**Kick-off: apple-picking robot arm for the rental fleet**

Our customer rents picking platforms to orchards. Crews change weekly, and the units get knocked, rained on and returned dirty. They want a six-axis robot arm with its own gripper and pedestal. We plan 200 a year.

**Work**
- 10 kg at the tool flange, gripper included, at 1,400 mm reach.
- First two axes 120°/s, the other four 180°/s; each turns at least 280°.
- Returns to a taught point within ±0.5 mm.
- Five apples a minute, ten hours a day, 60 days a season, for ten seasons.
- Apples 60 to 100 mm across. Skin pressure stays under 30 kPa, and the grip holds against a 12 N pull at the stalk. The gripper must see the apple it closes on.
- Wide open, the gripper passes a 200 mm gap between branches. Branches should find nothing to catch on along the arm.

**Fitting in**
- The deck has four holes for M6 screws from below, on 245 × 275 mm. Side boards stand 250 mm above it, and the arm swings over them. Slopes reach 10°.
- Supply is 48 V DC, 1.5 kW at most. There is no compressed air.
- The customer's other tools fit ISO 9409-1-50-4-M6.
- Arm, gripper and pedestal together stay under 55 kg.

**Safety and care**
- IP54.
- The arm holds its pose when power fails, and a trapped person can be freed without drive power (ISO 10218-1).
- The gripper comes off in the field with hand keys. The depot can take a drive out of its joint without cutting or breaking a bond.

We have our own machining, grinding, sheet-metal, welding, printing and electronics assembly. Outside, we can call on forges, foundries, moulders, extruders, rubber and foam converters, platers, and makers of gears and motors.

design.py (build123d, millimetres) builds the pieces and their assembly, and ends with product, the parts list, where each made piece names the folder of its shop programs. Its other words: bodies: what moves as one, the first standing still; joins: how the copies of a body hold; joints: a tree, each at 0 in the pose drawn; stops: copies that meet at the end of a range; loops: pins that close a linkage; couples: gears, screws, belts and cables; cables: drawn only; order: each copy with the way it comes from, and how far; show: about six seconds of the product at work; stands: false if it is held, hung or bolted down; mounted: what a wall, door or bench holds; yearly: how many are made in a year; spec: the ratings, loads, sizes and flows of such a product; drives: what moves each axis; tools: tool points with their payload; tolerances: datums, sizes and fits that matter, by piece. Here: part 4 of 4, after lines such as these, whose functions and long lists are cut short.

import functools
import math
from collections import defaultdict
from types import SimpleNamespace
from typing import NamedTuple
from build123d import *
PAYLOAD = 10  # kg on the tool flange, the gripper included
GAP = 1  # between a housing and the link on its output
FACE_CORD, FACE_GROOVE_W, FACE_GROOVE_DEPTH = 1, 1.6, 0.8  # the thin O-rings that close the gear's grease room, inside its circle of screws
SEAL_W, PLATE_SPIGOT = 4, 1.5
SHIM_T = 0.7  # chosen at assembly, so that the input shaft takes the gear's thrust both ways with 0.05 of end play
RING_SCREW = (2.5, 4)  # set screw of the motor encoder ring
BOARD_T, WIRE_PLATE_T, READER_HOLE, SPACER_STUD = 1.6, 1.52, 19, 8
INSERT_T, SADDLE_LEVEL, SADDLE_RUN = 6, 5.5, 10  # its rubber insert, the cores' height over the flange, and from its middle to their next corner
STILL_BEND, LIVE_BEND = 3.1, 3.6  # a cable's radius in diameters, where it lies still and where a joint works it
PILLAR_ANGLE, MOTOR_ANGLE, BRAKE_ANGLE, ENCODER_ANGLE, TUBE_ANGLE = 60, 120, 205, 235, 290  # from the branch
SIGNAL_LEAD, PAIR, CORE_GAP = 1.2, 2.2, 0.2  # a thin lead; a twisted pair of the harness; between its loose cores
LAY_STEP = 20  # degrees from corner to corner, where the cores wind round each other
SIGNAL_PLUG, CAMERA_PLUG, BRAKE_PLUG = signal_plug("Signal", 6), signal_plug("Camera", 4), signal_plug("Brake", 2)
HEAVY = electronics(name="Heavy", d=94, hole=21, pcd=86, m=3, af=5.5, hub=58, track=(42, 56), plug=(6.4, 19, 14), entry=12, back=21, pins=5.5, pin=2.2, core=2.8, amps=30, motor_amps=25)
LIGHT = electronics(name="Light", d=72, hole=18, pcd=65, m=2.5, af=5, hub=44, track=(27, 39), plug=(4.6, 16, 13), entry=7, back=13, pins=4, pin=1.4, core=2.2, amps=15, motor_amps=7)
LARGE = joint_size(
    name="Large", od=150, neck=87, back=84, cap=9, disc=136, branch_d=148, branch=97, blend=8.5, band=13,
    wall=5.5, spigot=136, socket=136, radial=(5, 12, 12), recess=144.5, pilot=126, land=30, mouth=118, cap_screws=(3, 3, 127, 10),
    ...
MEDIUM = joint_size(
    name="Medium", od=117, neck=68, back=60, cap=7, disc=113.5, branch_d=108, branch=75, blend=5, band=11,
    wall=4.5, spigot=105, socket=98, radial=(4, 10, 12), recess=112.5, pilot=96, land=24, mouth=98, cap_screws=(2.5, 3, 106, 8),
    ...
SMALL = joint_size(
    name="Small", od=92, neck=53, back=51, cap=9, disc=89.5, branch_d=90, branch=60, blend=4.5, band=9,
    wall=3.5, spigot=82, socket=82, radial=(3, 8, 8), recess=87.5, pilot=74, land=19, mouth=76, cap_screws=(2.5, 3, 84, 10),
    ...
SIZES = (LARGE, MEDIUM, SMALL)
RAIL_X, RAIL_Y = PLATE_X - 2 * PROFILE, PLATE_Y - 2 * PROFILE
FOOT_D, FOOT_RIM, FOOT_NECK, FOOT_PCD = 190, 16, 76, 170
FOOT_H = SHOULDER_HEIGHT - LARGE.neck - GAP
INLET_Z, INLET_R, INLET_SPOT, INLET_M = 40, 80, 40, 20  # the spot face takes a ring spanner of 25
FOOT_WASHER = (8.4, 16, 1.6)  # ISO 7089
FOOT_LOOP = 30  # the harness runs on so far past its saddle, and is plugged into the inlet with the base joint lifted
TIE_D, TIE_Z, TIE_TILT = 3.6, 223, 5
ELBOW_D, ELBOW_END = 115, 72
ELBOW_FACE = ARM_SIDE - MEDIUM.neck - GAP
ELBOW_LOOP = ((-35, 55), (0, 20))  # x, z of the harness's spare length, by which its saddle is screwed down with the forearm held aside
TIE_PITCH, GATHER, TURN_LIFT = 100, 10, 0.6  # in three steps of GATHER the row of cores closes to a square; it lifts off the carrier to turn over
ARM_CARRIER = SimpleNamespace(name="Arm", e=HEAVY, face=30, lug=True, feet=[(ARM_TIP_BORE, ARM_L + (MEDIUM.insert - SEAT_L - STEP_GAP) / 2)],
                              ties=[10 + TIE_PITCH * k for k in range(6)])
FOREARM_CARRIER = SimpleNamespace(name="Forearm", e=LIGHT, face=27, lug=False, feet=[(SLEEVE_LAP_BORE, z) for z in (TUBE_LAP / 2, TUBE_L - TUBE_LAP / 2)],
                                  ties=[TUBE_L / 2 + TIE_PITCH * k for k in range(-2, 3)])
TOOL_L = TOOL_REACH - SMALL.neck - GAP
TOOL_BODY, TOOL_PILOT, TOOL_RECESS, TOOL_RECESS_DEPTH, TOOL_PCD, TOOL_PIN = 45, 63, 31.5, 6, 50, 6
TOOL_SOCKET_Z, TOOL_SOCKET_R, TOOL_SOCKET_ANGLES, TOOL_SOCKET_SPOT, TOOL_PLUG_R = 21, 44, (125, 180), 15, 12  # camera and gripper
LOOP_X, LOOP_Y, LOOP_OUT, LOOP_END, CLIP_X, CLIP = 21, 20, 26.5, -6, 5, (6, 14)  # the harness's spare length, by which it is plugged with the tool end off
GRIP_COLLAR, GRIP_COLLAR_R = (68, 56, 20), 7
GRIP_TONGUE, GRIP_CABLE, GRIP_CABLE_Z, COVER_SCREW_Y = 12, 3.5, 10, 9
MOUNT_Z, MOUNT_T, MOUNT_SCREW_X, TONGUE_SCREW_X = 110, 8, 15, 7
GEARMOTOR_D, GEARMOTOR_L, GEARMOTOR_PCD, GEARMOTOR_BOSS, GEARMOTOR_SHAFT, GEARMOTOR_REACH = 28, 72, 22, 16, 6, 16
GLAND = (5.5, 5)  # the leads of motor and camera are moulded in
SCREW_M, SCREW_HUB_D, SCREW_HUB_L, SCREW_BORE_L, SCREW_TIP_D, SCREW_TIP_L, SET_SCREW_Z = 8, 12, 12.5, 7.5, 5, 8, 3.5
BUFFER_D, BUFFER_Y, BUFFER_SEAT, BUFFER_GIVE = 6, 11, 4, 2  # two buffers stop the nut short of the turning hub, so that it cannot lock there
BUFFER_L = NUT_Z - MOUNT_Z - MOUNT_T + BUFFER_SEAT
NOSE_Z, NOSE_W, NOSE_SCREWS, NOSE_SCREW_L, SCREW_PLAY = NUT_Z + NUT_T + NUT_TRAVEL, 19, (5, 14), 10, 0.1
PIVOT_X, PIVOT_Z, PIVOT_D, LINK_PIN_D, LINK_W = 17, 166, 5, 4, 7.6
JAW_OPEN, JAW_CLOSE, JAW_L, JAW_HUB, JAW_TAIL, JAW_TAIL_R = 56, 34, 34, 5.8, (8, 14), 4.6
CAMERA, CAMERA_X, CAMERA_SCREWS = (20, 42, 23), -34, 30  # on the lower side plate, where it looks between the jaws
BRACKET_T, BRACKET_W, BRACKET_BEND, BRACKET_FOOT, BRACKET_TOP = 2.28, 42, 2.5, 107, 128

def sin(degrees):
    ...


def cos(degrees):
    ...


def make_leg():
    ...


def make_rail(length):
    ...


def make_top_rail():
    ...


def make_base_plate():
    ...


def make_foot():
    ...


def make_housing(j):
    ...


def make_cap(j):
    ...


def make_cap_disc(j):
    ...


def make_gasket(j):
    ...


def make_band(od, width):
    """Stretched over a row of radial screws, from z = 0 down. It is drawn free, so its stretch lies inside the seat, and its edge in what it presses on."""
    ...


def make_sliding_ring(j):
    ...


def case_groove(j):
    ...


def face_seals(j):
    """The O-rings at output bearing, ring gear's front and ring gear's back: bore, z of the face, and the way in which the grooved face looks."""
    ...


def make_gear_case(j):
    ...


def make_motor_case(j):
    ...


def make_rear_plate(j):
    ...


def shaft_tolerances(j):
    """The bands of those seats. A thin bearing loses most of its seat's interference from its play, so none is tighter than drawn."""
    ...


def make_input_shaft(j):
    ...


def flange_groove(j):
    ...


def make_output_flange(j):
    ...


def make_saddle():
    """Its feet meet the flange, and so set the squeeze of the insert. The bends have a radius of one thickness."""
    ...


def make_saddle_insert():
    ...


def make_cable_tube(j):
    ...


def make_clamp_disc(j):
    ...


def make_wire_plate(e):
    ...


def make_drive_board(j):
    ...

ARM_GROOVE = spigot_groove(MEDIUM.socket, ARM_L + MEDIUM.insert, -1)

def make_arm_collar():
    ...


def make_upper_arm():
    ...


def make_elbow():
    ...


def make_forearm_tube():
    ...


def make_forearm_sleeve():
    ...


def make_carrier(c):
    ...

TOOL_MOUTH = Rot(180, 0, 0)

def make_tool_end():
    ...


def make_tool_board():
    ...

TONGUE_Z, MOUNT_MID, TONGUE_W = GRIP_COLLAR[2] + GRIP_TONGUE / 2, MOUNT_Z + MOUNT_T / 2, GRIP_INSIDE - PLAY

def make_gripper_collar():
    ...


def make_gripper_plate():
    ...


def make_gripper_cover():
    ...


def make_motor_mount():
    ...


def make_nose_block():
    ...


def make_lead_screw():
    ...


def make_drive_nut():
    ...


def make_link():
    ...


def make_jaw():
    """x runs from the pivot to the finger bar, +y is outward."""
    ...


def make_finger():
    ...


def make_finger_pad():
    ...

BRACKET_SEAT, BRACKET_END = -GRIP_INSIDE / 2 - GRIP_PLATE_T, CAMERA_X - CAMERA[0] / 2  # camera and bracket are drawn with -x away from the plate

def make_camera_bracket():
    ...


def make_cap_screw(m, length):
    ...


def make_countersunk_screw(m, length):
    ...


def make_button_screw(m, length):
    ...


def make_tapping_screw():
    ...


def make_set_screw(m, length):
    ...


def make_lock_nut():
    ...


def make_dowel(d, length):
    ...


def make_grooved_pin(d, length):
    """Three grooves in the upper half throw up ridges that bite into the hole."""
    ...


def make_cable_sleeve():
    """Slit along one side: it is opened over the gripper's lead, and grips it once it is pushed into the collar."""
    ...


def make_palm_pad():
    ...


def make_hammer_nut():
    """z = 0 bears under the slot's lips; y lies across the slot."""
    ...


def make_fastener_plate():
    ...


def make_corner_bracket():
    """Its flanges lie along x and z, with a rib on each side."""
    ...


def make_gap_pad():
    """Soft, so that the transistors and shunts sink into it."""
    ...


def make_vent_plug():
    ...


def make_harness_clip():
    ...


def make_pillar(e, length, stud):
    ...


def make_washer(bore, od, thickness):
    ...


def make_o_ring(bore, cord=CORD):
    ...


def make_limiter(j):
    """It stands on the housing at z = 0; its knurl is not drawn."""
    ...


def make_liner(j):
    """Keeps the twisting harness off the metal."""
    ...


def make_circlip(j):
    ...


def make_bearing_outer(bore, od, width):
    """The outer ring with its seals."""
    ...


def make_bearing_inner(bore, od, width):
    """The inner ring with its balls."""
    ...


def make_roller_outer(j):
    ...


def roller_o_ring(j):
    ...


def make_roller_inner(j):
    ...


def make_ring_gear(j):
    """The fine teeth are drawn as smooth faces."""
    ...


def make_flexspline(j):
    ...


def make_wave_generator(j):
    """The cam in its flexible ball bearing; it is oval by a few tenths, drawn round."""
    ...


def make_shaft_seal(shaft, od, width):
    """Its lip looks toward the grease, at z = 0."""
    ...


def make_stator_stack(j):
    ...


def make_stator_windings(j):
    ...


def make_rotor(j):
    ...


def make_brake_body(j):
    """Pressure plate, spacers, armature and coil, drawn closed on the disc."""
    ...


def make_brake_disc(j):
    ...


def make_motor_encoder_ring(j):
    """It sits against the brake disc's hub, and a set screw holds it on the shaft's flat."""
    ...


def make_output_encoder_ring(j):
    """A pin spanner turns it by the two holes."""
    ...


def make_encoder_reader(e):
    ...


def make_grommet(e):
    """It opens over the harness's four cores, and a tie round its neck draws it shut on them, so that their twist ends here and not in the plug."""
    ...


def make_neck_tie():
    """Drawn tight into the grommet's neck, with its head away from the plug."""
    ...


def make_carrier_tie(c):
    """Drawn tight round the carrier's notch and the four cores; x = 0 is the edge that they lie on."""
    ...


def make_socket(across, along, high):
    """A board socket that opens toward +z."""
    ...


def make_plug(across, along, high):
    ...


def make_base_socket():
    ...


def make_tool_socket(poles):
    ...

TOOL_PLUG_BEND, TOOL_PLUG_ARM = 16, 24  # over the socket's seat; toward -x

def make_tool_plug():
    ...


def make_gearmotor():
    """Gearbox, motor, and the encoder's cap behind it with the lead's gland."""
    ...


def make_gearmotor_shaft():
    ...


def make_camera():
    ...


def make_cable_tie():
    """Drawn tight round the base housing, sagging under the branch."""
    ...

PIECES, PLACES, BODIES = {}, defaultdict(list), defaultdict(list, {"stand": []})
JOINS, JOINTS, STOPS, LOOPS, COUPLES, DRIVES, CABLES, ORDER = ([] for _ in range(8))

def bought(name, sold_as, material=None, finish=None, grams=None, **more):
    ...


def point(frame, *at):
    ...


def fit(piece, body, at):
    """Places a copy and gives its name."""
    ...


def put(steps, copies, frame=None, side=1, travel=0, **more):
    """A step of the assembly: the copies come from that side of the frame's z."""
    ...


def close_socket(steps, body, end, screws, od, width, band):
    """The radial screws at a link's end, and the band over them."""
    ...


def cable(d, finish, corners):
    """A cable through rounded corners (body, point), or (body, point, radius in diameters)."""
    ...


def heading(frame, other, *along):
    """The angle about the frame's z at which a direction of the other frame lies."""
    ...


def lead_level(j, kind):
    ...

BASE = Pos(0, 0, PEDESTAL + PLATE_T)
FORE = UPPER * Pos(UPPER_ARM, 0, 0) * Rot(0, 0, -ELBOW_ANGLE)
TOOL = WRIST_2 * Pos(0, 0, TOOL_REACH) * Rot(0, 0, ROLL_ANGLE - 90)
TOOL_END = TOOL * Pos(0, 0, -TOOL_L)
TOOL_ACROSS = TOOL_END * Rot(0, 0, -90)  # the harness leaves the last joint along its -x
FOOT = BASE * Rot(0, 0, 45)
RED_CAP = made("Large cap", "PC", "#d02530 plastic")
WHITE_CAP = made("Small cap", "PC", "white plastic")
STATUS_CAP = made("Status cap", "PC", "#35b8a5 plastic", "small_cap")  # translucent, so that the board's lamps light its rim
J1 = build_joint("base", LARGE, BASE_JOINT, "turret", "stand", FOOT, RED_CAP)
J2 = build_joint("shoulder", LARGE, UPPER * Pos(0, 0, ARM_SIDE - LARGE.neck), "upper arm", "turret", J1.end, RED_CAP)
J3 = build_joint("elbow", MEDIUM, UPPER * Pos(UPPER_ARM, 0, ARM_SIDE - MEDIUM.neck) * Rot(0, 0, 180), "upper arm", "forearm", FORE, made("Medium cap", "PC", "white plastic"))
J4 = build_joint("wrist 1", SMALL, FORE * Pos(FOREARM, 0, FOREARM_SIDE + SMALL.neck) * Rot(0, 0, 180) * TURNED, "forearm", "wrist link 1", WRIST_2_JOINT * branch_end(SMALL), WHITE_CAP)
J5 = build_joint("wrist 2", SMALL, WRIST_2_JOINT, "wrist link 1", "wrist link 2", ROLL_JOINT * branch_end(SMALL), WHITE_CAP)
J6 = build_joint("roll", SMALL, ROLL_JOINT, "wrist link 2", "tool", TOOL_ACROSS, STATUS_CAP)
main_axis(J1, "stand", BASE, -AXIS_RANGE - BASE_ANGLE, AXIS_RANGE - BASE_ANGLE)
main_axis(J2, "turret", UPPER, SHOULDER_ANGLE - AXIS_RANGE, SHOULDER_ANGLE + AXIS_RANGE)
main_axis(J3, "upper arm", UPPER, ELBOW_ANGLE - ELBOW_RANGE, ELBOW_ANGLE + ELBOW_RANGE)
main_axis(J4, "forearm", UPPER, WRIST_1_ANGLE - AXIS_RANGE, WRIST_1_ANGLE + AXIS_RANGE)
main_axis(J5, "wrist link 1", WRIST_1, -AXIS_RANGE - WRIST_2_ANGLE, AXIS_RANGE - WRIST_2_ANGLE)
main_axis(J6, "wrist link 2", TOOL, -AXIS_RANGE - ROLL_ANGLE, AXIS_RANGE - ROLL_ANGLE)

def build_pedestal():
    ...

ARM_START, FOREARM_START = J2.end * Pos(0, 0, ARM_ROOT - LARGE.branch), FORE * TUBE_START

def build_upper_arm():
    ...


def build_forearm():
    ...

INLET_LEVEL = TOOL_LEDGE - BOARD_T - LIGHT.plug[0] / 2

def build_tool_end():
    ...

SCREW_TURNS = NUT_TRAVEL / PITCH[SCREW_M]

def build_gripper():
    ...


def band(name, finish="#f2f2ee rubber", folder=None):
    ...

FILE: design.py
def build_arm():
    pedestal, upper_arm, forearm, (tool_end, sockets), gripper = build_pedestal(), build_upper_arm(), build_forearm(), build_tool_end(), build_gripper()
    pedestal(ORDER)
    put(ORDER, J1.group, BASE, 1, 30)
    close_socket(ORDER, "stand", FOOT * Pos(0, 0, FOOT_H), LARGE.radial, LARGE.branch_d, LARGE.band, band("Large band"))
    tie = bought("Cable tie", f"cable tie {TIE_D} x 500, nylon", "PA66", "black plastic", 2, flexible=True)
    JOINS.append([put(ORDER, fit(tie, "turret", J1.at * Pos(0, 0, TIE_Z - FOOT_H - GAP)), in_place="tied"), J1.housing, "tie"])
    for comes, m, side, its_band in ((J2.group, J1, 1, band("Large band")), (upper_arm, J2, 1, band("Grey band", "#8c96a4 rubber", "large_band")), (J3.group, J3, -1, band("Medium band"))):
        put(ORDER, comes, m.end, side, 30)
        close_socket(ORDER, m.case, m.end, m.j.radial, m.j.branch_d, m.j.band, its_band)
    put(ORDER, forearm, FORE, -1, 30)
    close_socket(ORDER, "forearm", FORE * Pos(0, 0, ELBOW_FACE), MEDIUM.radial, ELBOW_D, MEDIUM.band, band("Elbow band"))
    for comes, body, end in ((J4.group, J4.case, J4.end), (J5.group, J5.case, J5.end), (J6.group, J6.case, J6.end), (tool_end, "tool", TOOL_END * TOOL_MOUTH)):
        put(ORDER, comes, end, -1, 20)
        close_socket(ORDER, body, end, SMALL.radial, SMALL.branch_d, SMALL.band, band("Small band"))
    for m in (J1, J2, J3, J4, J5, J6):
        m.close(ORDER)
    gripper(ORDER, sockets)


# ---------------------------------------------------------------- the harness: two power cores, the stop pair and the bus pair, from board to board
# All are torsion-rated robot cores: rope-laid copper strands of 0.05 (IEC 60228 class 6) in thin TPE, ordered for 1800 degrees a metre each way, 10 million cycles.
# Only the stretch from a joint's grommet to its saddle moves: there they lie loose side by side, and wind round each other by less than a turn.
# That stretch is clamped with the joint at the middle of its range, each core untwisted, and 2 mm of slack at least in the bow before the saddle.
# Every harness plug has the same order from its +y: 48 V (red), CANL and CANH (violet), RUN and BRAKES (orange), ground (black).
# Each run is threaded as its links are joined, with the caps off; its crimped contacts then snap into their plugs above the boards.
def cores(e):
    pair, power = (PAIR + CORE_GAP) / 2, (e.row - e.core) / 2
    return (e.core, "red rubber", power), (PAIR, "violet plastic", pair), (PAIR, "orange plastic", -pair), (e.core, "black rubber", -power)


def lay(body, frame, y, start, end, twist):
    """A core that winds round the frame's z by that angle, from one station to another."""
    steps = math.ceil(abs(twist) / LAY_STEP) or 1
    return [(body, point(frame * Rot(0, 0, twist * k / steps), 0, y, start + (end - start) * k / steps)) for k in range(steps + 1)]


def through_tube(m, y, toward, beyond=SADDLE_RUN):
    """From a joint's inner plug out through its cable tube, twisting until it lies at the same y in the frame toward; then in a free bow to the saddle, and so far beyond."""
    j, at = m.j, m.at * Rot(0, 0, TUBE_ANGLE)
    twist, top, free = heading(at, toward, 0, 1, 0) - 90, lead_level(j, j.run.harness), j.reader - 20
    corners = [(m.case, point(at, j.run.entry, y, top)), (m.case, point(at, 0, y, top))]
    corners += lay(m.case, at, y, free, free / 2, twist) + [(m.output, point(at * Rot(0, 0, twist), 0, y, 0))]
    s = side_of(corners, m.saddle)
    return corners + [(m.output, point(m.saddle, -j.saddle, s, SADDLE_LEVEL), LIVE_BEND), (m.output, point(m.saddle, beyond, s, SADDLE_LEVEL))]


def through_branch(m, y):
    """From a joint's outer plug down through the board's notch, to where it turns into the branch."""
    j, e = m.j, m.j.e
    top, rim = lead_level(j, e.harness), (e.d - PAIR) / 2
    return [(m.case, point(m.at, r, y, z)) for r, z in ((e.back + e.plug[2], top), (rim, top), (rim, j.way))]


def along_carrier(c, body, frame, d, y, turn=0):
    """The row closes to a square, with the power cores across a diagonal, so that each tie presses on all four. It turns by that angle between the first two ties."""
    side = c.e.core + PAIR
    aside = math.copysign((side - d) / 2, y)
    up = aside if abs(y) > PAIR else -aside
    at = lambda x, across, z, angle=0, lift=0: (body, point(frame * Pos(side / 2 - c.face + lift, 0, z) * Rot(0, 0, angle), x, across, 0))
    closing, (first, *others), steps = ((0, y, 3 * GATHER), (up, y, 2 * GATHER), (up, aside, GATHER)), c.ties, turn // LAY_STEP
    corners = [at(x, across, first - z) for x, across, z in closing] + [at(up, aside, first)]
    if turn:
        corners += [at(up, aside, first + GATHER + (TIE_PITCH - 2 * GATHER) * k / steps, k * LAY_STEP, TURN_LIFT * (0 < k < steps)) for k in range(steps + 1)]
    return corners + [at(up, aside, z, turn) for z in others] + [at(x, across, others[-1] + z, turn) for x, across, z in closing[::-1]]


def side_of(corners, frame):
    """The y in that frame at which a run ends."""
    return (frame.inverse() * Pos(*corners[-1][1])).position.Y

def build_harness():
    for d, colour, y in cores(HEAVY):
        run = through_tube(J1, y, FOOT * Rot(0, 0, 180), FOOT_LOOP)
        cable(d, colour, run + [("stand", point(FOOT, x, side_of(run, FOOT), INLET_Z)) for x in (-LARGE.saddle - FOOT_LOOP, INLET_R - 14)])
        run = through_tube(J2, y, J1.at)
        cable(d, colour, run + through_branch(J1, side_of(run, J1.at))[::-1])
        cable(d, colour, through_branch(J2, y) + along_carrier(ARM_CARRIER, "upper arm", ARM_START, d, y, 180) + through_branch(J3, y)[::-1])
    for d, colour, y in cores(LIGHT):
        run = through_tube(J3, y, FORE)
        run += [("forearm", point(FORE, x, side_of(run, FORE), z)) for x, z in ELBOW_LOOP]
        run += along_carrier(FOREARM_CARRIER, "forearm", FOREARM_START, d, side_of(run, FOREARM_START))
        cable(d, colour, run + through_branch(J4, side_of(run, J4.at))[::-1])
        for inner, outer in ((J4, J5), (J5, J6)):
            run = through_tube(inner, y, outer.at)
            cable(d, colour, run + through_branch(outer, side_of(run, outer.at))[::-1])
        run = through_tube(J6, y, TOOL_ACROSS, 0)
        s, z = side_of(run, TOOL_ACROSS), SMALL.insert + SADDLE_LEVEL
        loop = ((s, LOOP_OUT - s, z), (LOOP_X - s, LOOP_OUT - s, z), (LOOP_X - s, s - LOOP_Y, INLET_LEVEL), (LOOP_END, s - LOOP_Y, INLET_LEVEL))
        cable(d, colour, run + [("tool", point(TOOL_END, *corner)) for corner in loop])

    r, z = TOOL_SOCKET_R + TOOL_PLUG_BEND, TOOL_SOCKET_Z + TOOL_PLUG_ARM - TOOL_L
    x, y = r * cos(TOOL_SOCKET_ANGLES[0]), r * sin(TOOL_SOCKET_ANGLES[0])
    on_tool = lambda *corners: [("tool", point(TOOL, *c)) for c in corners]
    cable(GRIP_CABLE, "black rubber", on_tool((-r, 0, z), (-r, 0, GRIP_CABLE_Z), (0, 0, GRIP_CABLE_Z), (0, 0, MOUNT_Z - GEARMOTOR_L - GLAND[1])))
    beside = GRIP_CABLE / 2 - BRACKET_SEAT + 3
    cable(GRIP_CABLE, "black rubber", on_tool((x, y, z), (x, y, GRIP_CABLE_Z), (0, beside, 60), (0, beside, 90), (0, -CAMERA_X, MOUNT_MID), (0, -CAMERA_X, BRACKET_TOP - GLAND[1])))


build_arm()
build_harness()


def copies(name, piece):
    return [at * piece for at in PLACES[name]]


if __name__ == "__main__":
    assembly = Compound(children=[
        *copies("Large input shaft", make_input_shaft(LARGE)),  # Large input shaft
        *copies("Large clamp disc", make_clamp_disc(LARGE)),  # Large clamp disc
        *copies("Large motor case", make_motor_case(LARGE)),  # Large motor case
        *copies("Large rear plate", make_rear_plate(LARGE)),  # Large rear plate
        *copies("Large gear case", make_gear_case(LARGE)),  # Large gear case
        *copies("Large output flange", make_output_flange(LARGE)),  # Large output flange
        *copies("Large cable tube", make_cable_tube(LARGE)),  # Large cable tube
        *copies("Heavy wire plate", make_wire_plate(HEAVY)),  # Heavy wire plate
        *copies("Heavy drive board", make_drive_board(LARGE)),  # Heavy drive board
        *copies("Large housing", make_housing(LARGE)),  # Large housing
        *copies("Large sliding ring", make_sliding_ring(LARGE)),  # Large sliding ring
        *copies("Large gasket", make_gasket(LARGE)),  # Large gasket
        *copies("Large cap", make_cap(LARGE)),  # Large cap
        *copies("Large cap disc", make_cap_disc(LARGE)),  # Large cap disc
        *copies("Medium input shaft", make_input_shaft(MEDIUM)),  # Medium input shaft
        *copies("Medium clamp disc", make_clamp_disc(MEDIUM)),  # Medium clamp disc
        *copies("Medium motor case", make_motor_case(MEDIUM)),  # Medium motor case
        *copies("Medium rear plate", make_rear_plate(MEDIUM)),  # Medium rear plate
        *copies("Medium gear case", make_gear_case(MEDIUM)),  # Medium gear case
        *copies("Medium output flange", make_output_flange(MEDIUM)),  # Medium output flange
        *copies("Medium cable tube", make_cable_tube(MEDIUM)),  # Medium cable tube
        *copies("Elbow drive board", make_drive_board(MEDIUM)),  # Elbow drive board
        *copies("Medium housing", make_housing(MEDIUM)),  # Medium housing
        *copies("Medium sliding ring", make_sliding_ring(MEDIUM)),  # Medium sliding ring
        *copies("Medium gasket", make_gasket(MEDIUM)),  # Medium gasket
        *copies("Medium cap", make_cap(MEDIUM)),  # Medium cap
        *copies("Medium cap disc", make_cap_disc(MEDIUM)),  # Medium cap disc
        *copies("Small input shaft", make_input_shaft(SMALL)),  # Small input shaft
        *copies("Small clamp disc", make_clamp_disc(SMALL)),  # Small clamp disc
        *copies("Small motor case", make_motor_case(SMALL)),  # Small motor case
        *copies("Small rear plate", make_rear_plate(SMALL)),  # Small rear plate
        *copies("Small gear case", make_gear_case(SMALL)),  # Small gear case
        *copies("Small output flange", make_output_flange(SMALL)),  # Small output flange
        *copies("Small cable tube", make_cable_tube(SMALL)),  # Small cable tube
        *copies("Light wire plate", make_wire_plate(LIGHT)),  # Light wire plate
        *copies("Light drive board", make_drive_board(SMALL)),  # Light drive board
        *copies("Small housing", make_housing(SMALL)),  # Small housing
        *copies("Small sliding ring", make_sliding_ring(SMALL)),  # Small sliding ring
        *copies("Small gasket", make_gasket(SMALL)),  # Small gasket
        *copies("Small cap", make_cap(SMALL)),  # Small cap
        *copies("Small cap disc", make_cap_disc(SMALL)),  # Small cap disc
        *copies("Status cap", make_cap(SMALL)),  # Status cap
        *copies("Short rail", make_rail(RAIL_X)),  # Short rail
        *copies("Long rail", make_rail(RAIL_Y)),  # Long rail
        *copies("Top rail", make_top_rail()),  # Top rail
        *copies("Base plate", make_base_plate()),  # Base plate
        *copies("Foot", make_foot()),  # Foot
        *copies("Upper arm", make_upper_arm()),  # Upper arm
        *copies("Arm collar", make_arm_collar()),  # Arm collar
        *copies("Elbow", make_elbow()),  # Elbow
        *copies("Forearm tube", make_forearm_tube()),  # Forearm tube
        *copies("Forearm sleeve", make_forearm_sleeve()),  # Forearm sleeve
        *copies("Arm harness carrier", make_carrier(ARM_CARRIER)),  # Arm harness carrier
        *copies("Forearm harness carrier", make_carrier(FOREARM_CARRIER)),  # Forearm harness carrier
        *copies("Harness saddle", make_saddle()),  # Harness saddle
        *copies("Saddle insert", make_saddle_insert()),  # Saddle insert
        *copies("Tool board", make_tool_board()),  # Tool board
        *copies("Tool end", make_tool_end()),  # Tool end
        *copies("Jaw", make_jaw()),  # Jaw
        *copies("Finger", make_finger()),  # Finger
        *copies("Finger pad", make_finger_pad()),  # Finger pad
        *copies("Motor mount", make_motor_mount()),  # Motor mount
        *copies("Lead screw", make_lead_screw()),  # Lead screw
        *copies("Drive nut", make_drive_nut()),  # Drive nut
        *copies("Link", make_link()),  # Link
        *copies("Nose block", make_nose_block()),  # Nose block
        *copies("Camera bracket", make_camera_bracket()),  # Camera bracket
        *copies("Leg", make_leg()),  # Leg
        *copies("Large band", make_band(LARGE.branch_d, LARGE.band)),  # Large band
        *copies("Grey band", make_band(LARGE.branch_d, LARGE.band)),  # Grey band
        *copies("Medium band", make_band(MEDIUM.branch_d, MEDIUM.band)),  # Medium band
        *copies("Elbow band", make_band(ELBOW_D, MEDIUM.band)),  # Elbow band
        *copies("Small band", make_band(SMALL.branch_d, SMALL.band)),  # Small band
        *copies("Gripper collar", make_gripper_collar()),  # Gripper collar
        *copies("Gripper plate", make_gripper_plate()),  # Gripper plate
        *copies("Gripper cover", make_gripper_cover()),  # Gripper cover
        *copies("Large rotor", make_rotor(LARGE)),  # Large rotor
        *copies("Large rear bearing outer ring", make_bearing_outer(*LARGE.rear)),  # Large rear bearing outer ring
        *copies("Large rear bearing inner ring", make_bearing_inner(*LARGE.rear)),  # Large rear bearing inner ring
        *copies("Large tube bearing outer ring", make_bearing_outer(*LARGE.steady)),  # Large tube bearing outer ring
        *copies("Large tube bearing inner ring", make_bearing_inner(*LARGE.steady)),  # Large tube bearing inner ring
        *copies("Large output bearing inner ring", make_roller_inner(LARGE)),  # Large output bearing inner ring
        *copies("Large output bearing outer ring", make_roller_outer(LARGE)),  # Large output bearing outer ring
        *copies("Large flexspline", make_flexspline(LARGE)),  # Large flexspline
        *copies("Large shaft seal", make_shaft_seal(LARGE.front[0], LARGE.seal, SEAL_W)),  # Large shaft seal
        *copies("Large tube seal", make_shaft_seal(LARGE.tube_od, LARGE.steady[1], LARGE.tube_seal)),  # Large tube seal
        *copies("Large bearing O-ring", make_o_ring(face_seals(LARGE)[0][0], FACE_CORD)),  # Large bearing O-ring
        *copies("Large gear O-ring", make_o_ring(face_seals(LARGE)[1][0], FACE_CORD)),  # Large gear O-ring
        *copies("Large cap limiter", make_limiter(LARGE)),  # Large cap limiter
        *copies("Large front bearing outer ring", make_bearing_outer(*LARGE.front)),  # Large front bearing outer ring
        *copies("Large front bearing inner ring", make_bearing_inner(*LARGE.front)),  # Large front bearing inner ring
        *copies("Large stator", make_stator_stack(LARGE)),  # Large stator
        *copies("Large stator windings", make_stator_windings(LARGE)),  # Large stator windings
        *copies("Large shim", make_washer(LARGE.rear[1] - 3.6, LARGE.rear[1] - 0.2, SHIM_T)),  # Large shim
        *copies("Large wave generator", make_wave_generator(LARGE)),  # Large wave generator
        *copies("Large circlip", make_circlip(LARGE)),  # Large circlip
        *copies("Large ring gear", make_ring_gear(LARGE)),  # Large ring gear
        *copies("Large case O-ring", make_o_ring(2 * case_groove(LARGE)[0])),  # Large case O-ring
        *copies("Large spigot O-ring", make_o_ring(2 * flange_groove(LARGE)[0])),  # Large spigot O-ring
        *copies("Large brake", make_brake_body(LARGE)),  # Large brake
        *copies("Large brake disc", make_brake_disc(LARGE)),  # Large brake disc
        *copies("Large motor encoder ring", make_motor_encoder_ring(LARGE)),  # Large motor encoder ring
        *copies("Large pillar", make_pillar(LARGE.e, LARGE.pillar, LARGE.stud)),  # Large pillar
        *copies("Large liner", make_liner(LARGE)),  # Large liner
        *copies("Heavy grommet", make_grommet(HEAVY)),  # Heavy grommet
        *copies("Heavy harness socket", make_socket(*HEAVY.harness.size)),  # Heavy harness socket
        *copies("Heavy harness plug", make_plug(*HEAVY.harness.size)),  # Heavy harness plug
        *copies("Heavy motor socket", make_socket(*HEAVY.motor.size)),  # Heavy motor socket
        *copies("Heavy motor plug", make_plug(*HEAVY.motor.size)),  # Heavy motor plug
        *copies("Signal socket", make_socket(*SIGNAL_PLUG.size)),  # Signal socket
        *copies("Signal plug", make_plug(*SIGNAL_PLUG.size)),  # Signal plug
        *copies("Brake socket", make_socket(*BRAKE_PLUG.size)),  # Brake socket
        *copies("Brake plug", make_plug(*BRAKE_PLUG.size)),  # Brake plug
        *copies("Camera socket", make_socket(*CAMERA_PLUG.size)),  # Camera socket
        *copies("Camera plug", make_plug(*CAMERA_PLUG.size)),  # Camera plug
        *copies("Gap pad", make_gap_pad()),  # Gap pad
        *copies("Vent plug", make_vent_plug()),  # Vent plug
        *copies("Drain plug", make_vent_plug()),  # Drain plug
        *copies("Large flange O-ring", make_o_ring(roller_o_ring(LARGE))),  # Large flange O-ring
        *copies("Large output encoder ring", make_output_encoder_ring(LARGE)),  # Large output encoder ring
        *copies("Heavy encoder reader", make_encoder_reader(HEAVY)),  # Heavy encoder reader
        *copies("Large board spacer", make_pillar(LARGE.e, LARGE.spacer, SPACER_STUD)),  # Large board spacer
        *copies("Medium rotor", make_rotor(MEDIUM)),  # Medium rotor
        *copies("Medium rear bearing outer ring", make_bearing_outer(*MEDIUM.rear)),  # Medium rear bearing outer ring
        *copies("Medium rear bearing inner ring", make_bearing_inner(*MEDIUM.rear)),  # Medium rear bearing inner ring
        *copies("Medium tube bearing outer ring", make_bearing_outer(*MEDIUM.steady)),  # Medium tube bearing outer ring
        *copies("Medium tube bearing inner ring", make_bearing_inner(*MEDIUM.steady)),  # Medium tube bearing inner ring
        *copies("Medium output bearing inner ring", make_roller_inner(MEDIUM)),  # Medium output bearing inner ring
        *copies("Medium output bearing outer ring", make_roller_outer(MEDIUM)),  # Medium output bearing outer ring
        *copies("Medium flexspline", make_flexspline(MEDIUM)),  # Medium flexspline
        *copies("Medium shaft seal", make_shaft_seal(MEDIUM.front[0], MEDIUM.seal, SEAL_W)),  # Medium shaft seal
        *copies("Medium tube seal", make_shaft_seal(MEDIUM.tube_od, MEDIUM.steady[1], MEDIUM.tube_seal)),  # Medium tube seal
        *copies("Medium gear O-ring", make_o_ring(face_seals(MEDIUM)[1][0], FACE_CORD)),  # Medium gear O-ring
        *copies("Medium cap limiter", make_limiter(MEDIUM)),  # Medium cap limiter
        *copies("Medium front bearing outer ring", make_bearing_outer(*MEDIUM.front)),  # Medium front bearing outer ring
        *copies("Medium front bearing inner ring", make_bearing_inner(*MEDIUM.front)),  # Medium front bearing inner ring
        *copies("Medium stator", make_stator_stack(MEDIUM)),  # Medium stator
        *copies("Medium stator windings", make_stator_windings(MEDIUM)),  # Medium stator windings
        *copies("Medium shim", make_washer(MEDIUM.rear[1] - 3.6, MEDIUM.rear[1] - 0.2, SHIM_T)),  # Medium shim
        *copies("Medium wave generator", make_wave_generator(MEDIUM)),  # Medium wave generator
        *copies("Medium circlip", make_circlip(MEDIUM)),  # Medium circlip
        *copies("Medium ring gear", make_ring_gear(MEDIUM)),  # Medium ring gear
        *copies("Medium case O-ring", make_o_ring(2 * case_groove(MEDIUM)[0])),  # Medium case O-ring
        *copies("Medium spigot O-ring", make_o_ring(2 * flange_groove(MEDIUM)[0])),  # Medium spigot O-ring
        *copies("Medium brake", make_brake_body(MEDIUM)),  # Medium brake
        *copies("Medium brake disc", make_brake_disc(MEDIUM)),  # Medium brake disc
        *copies("Medium motor encoder ring", make_motor_encoder_ring(MEDIUM)),  # Medium motor encoder ring
        *copies("Medium pillar", make_pillar(MEDIUM.e, MEDIUM.pillar, MEDIUM.stud)),  # Medium pillar
        *copies("Medium liner", make_liner(MEDIUM)),  # Medium liner
        *copies("Medium flange O-ring", make_o_ring(roller_o_ring(MEDIUM))),  # Medium flange O-ring
        *copies("Medium output encoder ring", make_output_encoder_ring(MEDIUM)),  # Medium output encoder ring
        *copies("Medium board spacer", make_pillar(MEDIUM.e, MEDIUM.spacer, SPACER_STUD)),  # Medium board spacer
        *copies("Small rotor", make_rotor(SMALL)),  # Small rotor
        *copies("Small rear bearing outer ring", make_bearing_outer(*SMALL.rear)),  # Small rear bearing outer ring
        *copies("Small rear bearing inner ring", make_bearing_inner(*SMALL.rear)),  # Small rear bearing inner ring
        *copies("Small tube bearing outer ring", make_bearing_outer(*SMALL.steady)),  # Small tube bearing outer ring
        *copies("Small tube bearing inner ring", make_bearing_inner(*SMALL.steady)),  # Small tube bearing inner ring
        *copies("Small output bearing inner ring", make_roller_inner(SMALL)),  # Small output bearing inner ring
        *copies("Small output bearing outer ring", make_roller_outer(SMALL)),  # Small output bearing outer ring
        *copies("Small flexspline", make_flexspline(SMALL)),  # Small flexspline
        *copies("Small shaft seal", make_shaft_seal(SMALL.front[0], SMALL.seal, SEAL_W)),  # Small shaft seal
        *copies("Small tube seal", make_shaft_seal(SMALL.tube_od, SMALL.steady[1], SMALL.tube_seal)),  # Small tube seal
        *copies("Small gear O-ring", make_o_ring(face_seals(SMALL)[1][0], FACE_CORD)),  # Small gear O-ring
        *copies("Small cap limiter", make_limiter(SMALL)),  # Small cap limiter
        *copies("Small front bearing outer ring", make_bearing_outer(*SMALL.front)),  # Small front bearing outer ring
        *copies("Small front bearing inner ring", make_bearing_inner(*SMALL.front)),  # Small front bearing inner ring
        *copies("Small stator", make_stator_stack(SMALL)),  # Small stator
        *copies("Small stator windings", make_stator_windings(SMALL)),  # Small stator windings
        *copies("Small shim", make_washer(SMALL.rear[1] - 3.6, SMALL.rear[1] - 0.2, SHIM_T)),  # Small shim
        *copies("Small wave generator", make_wave_generator(SMALL)),  # Small wave generator
        *copies("Small circlip", make_circlip(SMALL)),  # Small circlip
        *copies("Small ring gear", make_ring_gear(SMALL)),  # Small ring gear
        *copies("Small case O-ring", make_o_ring(2 * case_groove(SMALL)[0])),  # Small case O-ring
        *copies("Small spigot O-ring", make_o_ring(2 * flange_groove(SMALL)[0])),  # Small spigot O-ring
        *copies("Small brake", make_brake_body(SMALL)),  # Small brake
        *copies("Small brake disc", make_brake_disc(SMALL)),  # Small brake disc
        *copies("Small motor encoder ring", make_motor_encoder_ring(SMALL)),  # Small motor encoder ring
        *copies("Small pillar", make_pillar(SMALL.e, SMALL.pillar, SMALL.stud)),  # Small pillar
        *copies("Small liner", make_liner(SMALL)),  # Small liner
        *copies("Light grommet", make_grommet(LIGHT)),  # Light grommet
        *copies("Light harness socket", make_socket(*LIGHT.harness.size)),  # Light harness socket
        *copies("Light harness plug", make_plug(*LIGHT.harness.size)),  # Light harness plug
        *copies("Light motor socket", make_socket(*LIGHT.motor.size)),  # Light motor socket
        *copies("Light motor plug", make_plug(*LIGHT.motor.size)),  # Light motor plug
        *copies("Small flange O-ring", make_o_ring(roller_o_ring(SMALL))),  # Small flange O-ring
        *copies("Small output encoder ring", make_output_encoder_ring(SMALL)),  # Small output encoder ring
        *copies("Light encoder reader", make_encoder_reader(LIGHT)),  # Light encoder reader
        *copies("Small board spacer", make_pillar(SMALL.e, SMALL.spacer, SPACER_STUD)),  # Small board spacer
        *copies("Hammer nut", make_hammer_nut()),  # Hammer nut
        *copies("Fastener plate", make_fastener_plate()),  # Fastener plate
        *copies("Corner bracket", make_corner_bracket()),  # Corner bracket
        *copies("Arm O-ring", make_o_ring(2 * ARM_GROOVE[0])),  # Arm O-ring
        *copies("Harness clip", make_harness_clip()),  # Harness clip
        *copies("Grommet tie", make_neck_tie()),  # Grommet tie
        *copies("Arm harness tie", make_carrier_tie(ARM_CARRIER)),  # Arm harness tie
        *copies("Forearm harness tie", make_carrier_tie(FOREARM_CARRIER)),  # Forearm harness tie
        *copies("Base socket", make_base_socket()),  # Base socket
        *copies("Base socket O-ring", make_o_ring(INLET_M)),  # Base socket O-ring
        *copies("Tool socket", make_tool_socket(8)),  # Tool socket
        *copies("Camera panel socket", make_tool_socket(4)),  # Camera panel socket
        *copies("Gear motor", make_gearmotor()),  # Gear motor
        *copies("Gear motor shaft", make_gearmotor_shaft()),  # Gear motor shaft
        *copies("Thrust washer", make_washer(6.2, SCREW_HUB_D, 1)),  # Thrust washer
        *copies("Buffer", make_dowel(BUFFER_D, BUFFER_L)),  # Buffer
        *copies("Palm pad", make_palm_pad()),  # Palm pad
        *copies("Grooved pin", make_grooved_pin(LINK_PIN_D, 28)),  # Grooved pin
        *copies("Camera", make_camera()),  # Camera
        *copies("Cable tie", make_cable_tie()),  # Cable tie
        *copies("Cable sleeve", make_cable_sleeve()),  # Cable sleeve
        *copies("Tool plug", make_tool_plug()),  # Tool plug
        *copies("Camera lead plug", make_tool_plug()),  # Camera lead plug
        *copies("Cap screw M8x18", make_cap_screw(8, 18)),  # Cap screw M8x18
        *copies("Cap screw M2.5x16", make_cap_screw(2.5, 16)),  # Cap screw M2.5x16
        *copies("Cap screw M5x25", make_cap_screw(5, 25)),  # Cap screw M5x25
        *copies("Cap screw M3x50", make_cap_screw(3, 50)),  # Cap screw M3x50
        *copies("Cap screw M3x25", make_cap_screw(3, 25)),  # Cap screw M3x25
        *copies("Cap screw M5x20", make_cap_screw(5, 20)),  # Cap screw M5x20
        *copies("Cap screw M8x14", make_cap_screw(8, 14)),  # Cap screw M8x14
        *copies("Cap screw M3x6", make_cap_screw(3, 6)),  # Cap screw M3x6
        *copies("Cap screw M3x10", make_cap_screw(3, 10)),  # Cap screw M3x10
        *copies("Cap screw M6x16", make_cap_screw(6, 16)),  # Cap screw M6x16
        *copies("Cap screw M3x5", make_cap_screw(3, 5)),  # Cap screw M3x5
        *copies("Cap screw M4x50", make_cap_screw(4, 50)),  # Cap screw M4x50
        *copies("Cap screw M3x20", make_cap_screw(3, 20)),  # Cap screw M3x20
        *copies("Cap screw M4x12", make_cap_screw(4, 12)),  # Cap screw M4x12
        *copies("Cap screw M5x10", make_cap_screw(5, 10)),  # Cap screw M5x10
        *copies("Cap screw M2.5x8", make_cap_screw(2.5, 8)),  # Cap screw M2.5x8
        *copies("Cap screw M5x12", make_cap_screw(5, 12)),  # Cap screw M5x12
        *copies("Cap screw M2.5x10", make_cap_screw(2.5, 10)),  # Cap screw M2.5x10
        *copies("Cap screw M3x45", make_cap_screw(3, 45)),  # Cap screw M3x45
        *copies("Cap screw M4x8", make_cap_screw(4, 8)),  # Cap screw M4x8
        *copies("Cap screw M2.5x4", make_cap_screw(2.5, 4)),  # Cap screw M2.5x4
        *copies("Button screw M6x50", make_button_screw(6, 50)),  # Button screw M6x50
        *copies("Button screw M6x20", make_button_screw(6, 20)),  # Button screw M6x20
        *copies("Cap screw M6x12", make_cap_screw(6, 12)),  # Cap screw M6x12
        *copies("Dowel 8x16", make_dowel(8, 16)),  # Dowel 8x16
        *copies("Washer M8", make_washer(*FOOT_WASHER)),  # Washer M8
        *copies("Cap screw M8x35", make_cap_screw(8, 35)),  # Cap screw M8x35
        *copies("Lock nut M8", make_lock_nut()),  # Lock nut M8
        *copies("Cap screw M6x20", make_cap_screw(6, 20)),  # Cap screw M6x20
        *copies("White countersunk screw M3x16", make_countersunk_screw(3, 16)),  # White countersunk screw M3x16
        *copies("Countersunk screw M3x16", make_countersunk_screw(3, 16)),  # Countersunk screw M3x16
        *copies("Cap screw M2.5x6", make_cap_screw(2.5, 6)),  # Cap screw M2.5x6
        *copies("Tapping screw 2.9x16", make_tapping_screw()),  # Tapping screw 2.9x16
        *copies("Cap screw M3x8", make_cap_screw(3, 8)),  # Cap screw M3x8
        *copies("Set screw M3x3", make_set_screw(3, 3)),  # Set screw M3x3
        *copies("Set screw M2.5x4", make_set_screw(*RING_SCREW)),  # Set screw M2.5x4
        *copies("Dowel 4x28", make_dowel(4, 28)),  # Dowel 4x28
        *copies("Button screw M3x6", make_button_screw(3, 6)),  # Button screw M3x6
        *copies("Button screw M6x14", make_button_screw(6, 14)),  # Button screw M6x14
        *copies("Countersunk screw M5x12", make_countersunk_screw(5, 12)),  # Countersunk screw M5x12
        *copies("Countersunk screw M4x12", make_countersunk_screw(4, 12)),  # Countersunk screw M4x12
        *copies("Countersunk screw M3x8", make_countersunk_screw(3, 8)),  # Countersunk screw M3x8
        *copies("Dowel 6x12", make_dowel(6, 12)),  # Dowel 6x12
        *copies("Countersunk screw M4x10", make_countersunk_screw(4, 10)),  # Countersunk screw M4x10
        *copies("Countersunk screw M3x10", make_countersunk_screw(3, NOSE_SCREW_L)),  # Countersunk screw M3x10
        *copies("Dowel 5x40", make_dowel(5, 40)),  # Dowel 5x40
        *copies("Button screw M4x12", make_button_screw(4, 12)),  # Button screw M4x12
    ])

ARM_GRAMS, STAND_GRAMS, GRIPPER_GRAMS = 41000, 7500, 1000

product = {
    "name": "Six-axis apple-picking arm",
    "yearly": 200,
    "pieces": PIECES,
    "bodies": dict(BODIES),
    "joins": JOINS,
    "joints": JOINTS,
    "stops": STOPS,
    "loops": LOOPS,
    "couples": COUPLES,
    "drives": DRIVES,
    "tools": [{"on": "Gripper collar-1", "at": point(TOOL, 0, 0, GRIP_COLLAR[2]), "payload_kg": PAYLOAD - GRIPPER_GRAMS / 1000}],  # the gripper is drawn, and counts toward the 10 kg
    # Supply rails
    #   48 V, 30 A: from the control box, which holds the 30 A fuse, the contactors and, on the arm's side of them, the 51 V braking chopper, through the
    #   base socket, then by the red and black cores from board to board: 2.5 mm2 to the elbow, and 1.5 mm2 behind the elbow board's 15 A fuse.
    #   The controller keeps the three wrists under 15 A together, and the whole arm under 30. The tool board has a 2 A fuse. No mains enters the arm.
    #   BRAKES, 48 V, 3 A: a rail of its own from the box's safety relay and 3 A fuse, on one core of the orange pair. The motors cannot feed it.
    #   12 V, 1 A and 5 V, 0.15 A: a step-down converter and a regulator on each drive board, for gate drivers, controller and encoders. The converter
    #   is fed through one diode from 48 V and through another from BRAKES, so that either rail alone runs the board.
    #   12 V, 1 A and 5 V, 1 A: two step-down converters on the tool board, for gripper and camera. The usual 24 V tool supply is left out
    # Drivers and inputs
    #   Each joint motor: its board's three-phase bridge, by the red, yellow and blue leads. Rated and peak torque take 16 and 25 A rms in base and
    #   shoulder, 12.5 and 18 in the elbow, 3.1 and 7 in the wrist. A heavy bridge loses 9 W at most, through the gap pad into its housing; a light one, 1 W.
    #   Each phase's current is read across its shunt by a Kelvin pair.
    #   Each brake: BRAKES, a 1 A fuse and its board's low-side switch, by the thin black lead. It lifts with 0.3 A; the box then lowers BRAKES to 24 V, which
    #   holds it (3.6 W). Whichever switch opens, the coil's current dies against a 33 V suppressor, and the brake bites in about 0.02 s.
    #   Each pair of encoder rings: the reader under the wire plate, by the grey lead to the board's controller.
    #   Gripper motor and its encoder: the tool board's H-bridge, limited to 1 A, through the 8-pole M8 socket. It stops by its encoder short of the buffers,
    #   which it finds at a creep; while the stalk is pulled it holds 0.3 A on a fruit of 60 mm, rising to 0.7 A on one of 100 (10 to 20 N a jaw), so the
    #   jaws follow if the fruit shifts.
    #   Camera: 5 V and a serial line through the 4-pole M8 socket; it reports where the fruit is. All boards share the CAN bus on the violet pair.
    #   Stop button: two channels, on the control box; a stop of category 1. The drives ramp down and hold the arm while its brakes close, and after 0.5 s the
    #   safety relay drops the contactors, BRAKES, and RUN on the orange pair's other core. Whatever the controllers do, every brake closes without BRAKES,
    #   and without RUN every gate driver is shut down, 0.09 to 0.45 s later: torque outlasts the brake's closing. If the supply fails, each board, running on
    #   its capacitors, opens its brake's switch and shorts the windings.
    #   Brake release without drive power (ISO 10218-1, 5.13): a battery-backed hold-to-run button on the box feeds BRAKES alone. The boards start from it with
    #   their gate drivers off, and lift the brake of the joint that is chosen there. If controller or bus has failed, a button on each board, under its cap, does so.
    "cables": CABLES,
    "order": ORDER,
    "tolerances": {f"{j.name} input shaft": shaft_tolerances(j) for j in SIZES},
    "show": [
        {"move": {"base": -8, "shoulder": -28, "elbow": 32, "wrist 1": -8, "wrist 2": -12, "roll": 0}, "seconds": 1.3},
        {"move": {"gripper": int(360 * SCREW_TURNS)}, "seconds": 0.9},
        {"move": {"roll": 170, "wrist 1": 12}, "seconds": 1},
        {"move": {"base": -95, "shoulder": -50, "elbow": 25, "wrist 1": -115, "wrist 2": 3, "roll": -20}, "seconds": 1.8},
        {"move": {"gripper": 0}, "seconds": 0.7},
        {"move": {"base": 0, "shoulder": 0, "elbow": 0, "wrist 1": 0, "wrist 2": 0, "roll": 0}, "seconds": 1.6},
    ],
    "stands": False,
    "mounted": [f"Leg-{k}" for k in range(1, 5)],  # screwed to the platform by the threads in their lower ends
    "spec": {
        "grams": ARM_GRAMS + STAND_GRAMS + GRIPPER_GRAMS, "volts": 48, "watts": 1500, "ip": 54,  # the gripper's links and jaws are open; its motor and camera are sealed
        "mates": [["Foot-1", f"PCD {FOOT_PCD}"], ["Tool end-1", f"PCD {TOOL_PCD}"]],
        "work": [{"drive": "gripper", "by": "motor", "out": "jaw 1", "travel": JAW_CLOSE, "newtons": 1500, "rated": 200}],  # 15 N at the fingertips
    },
}
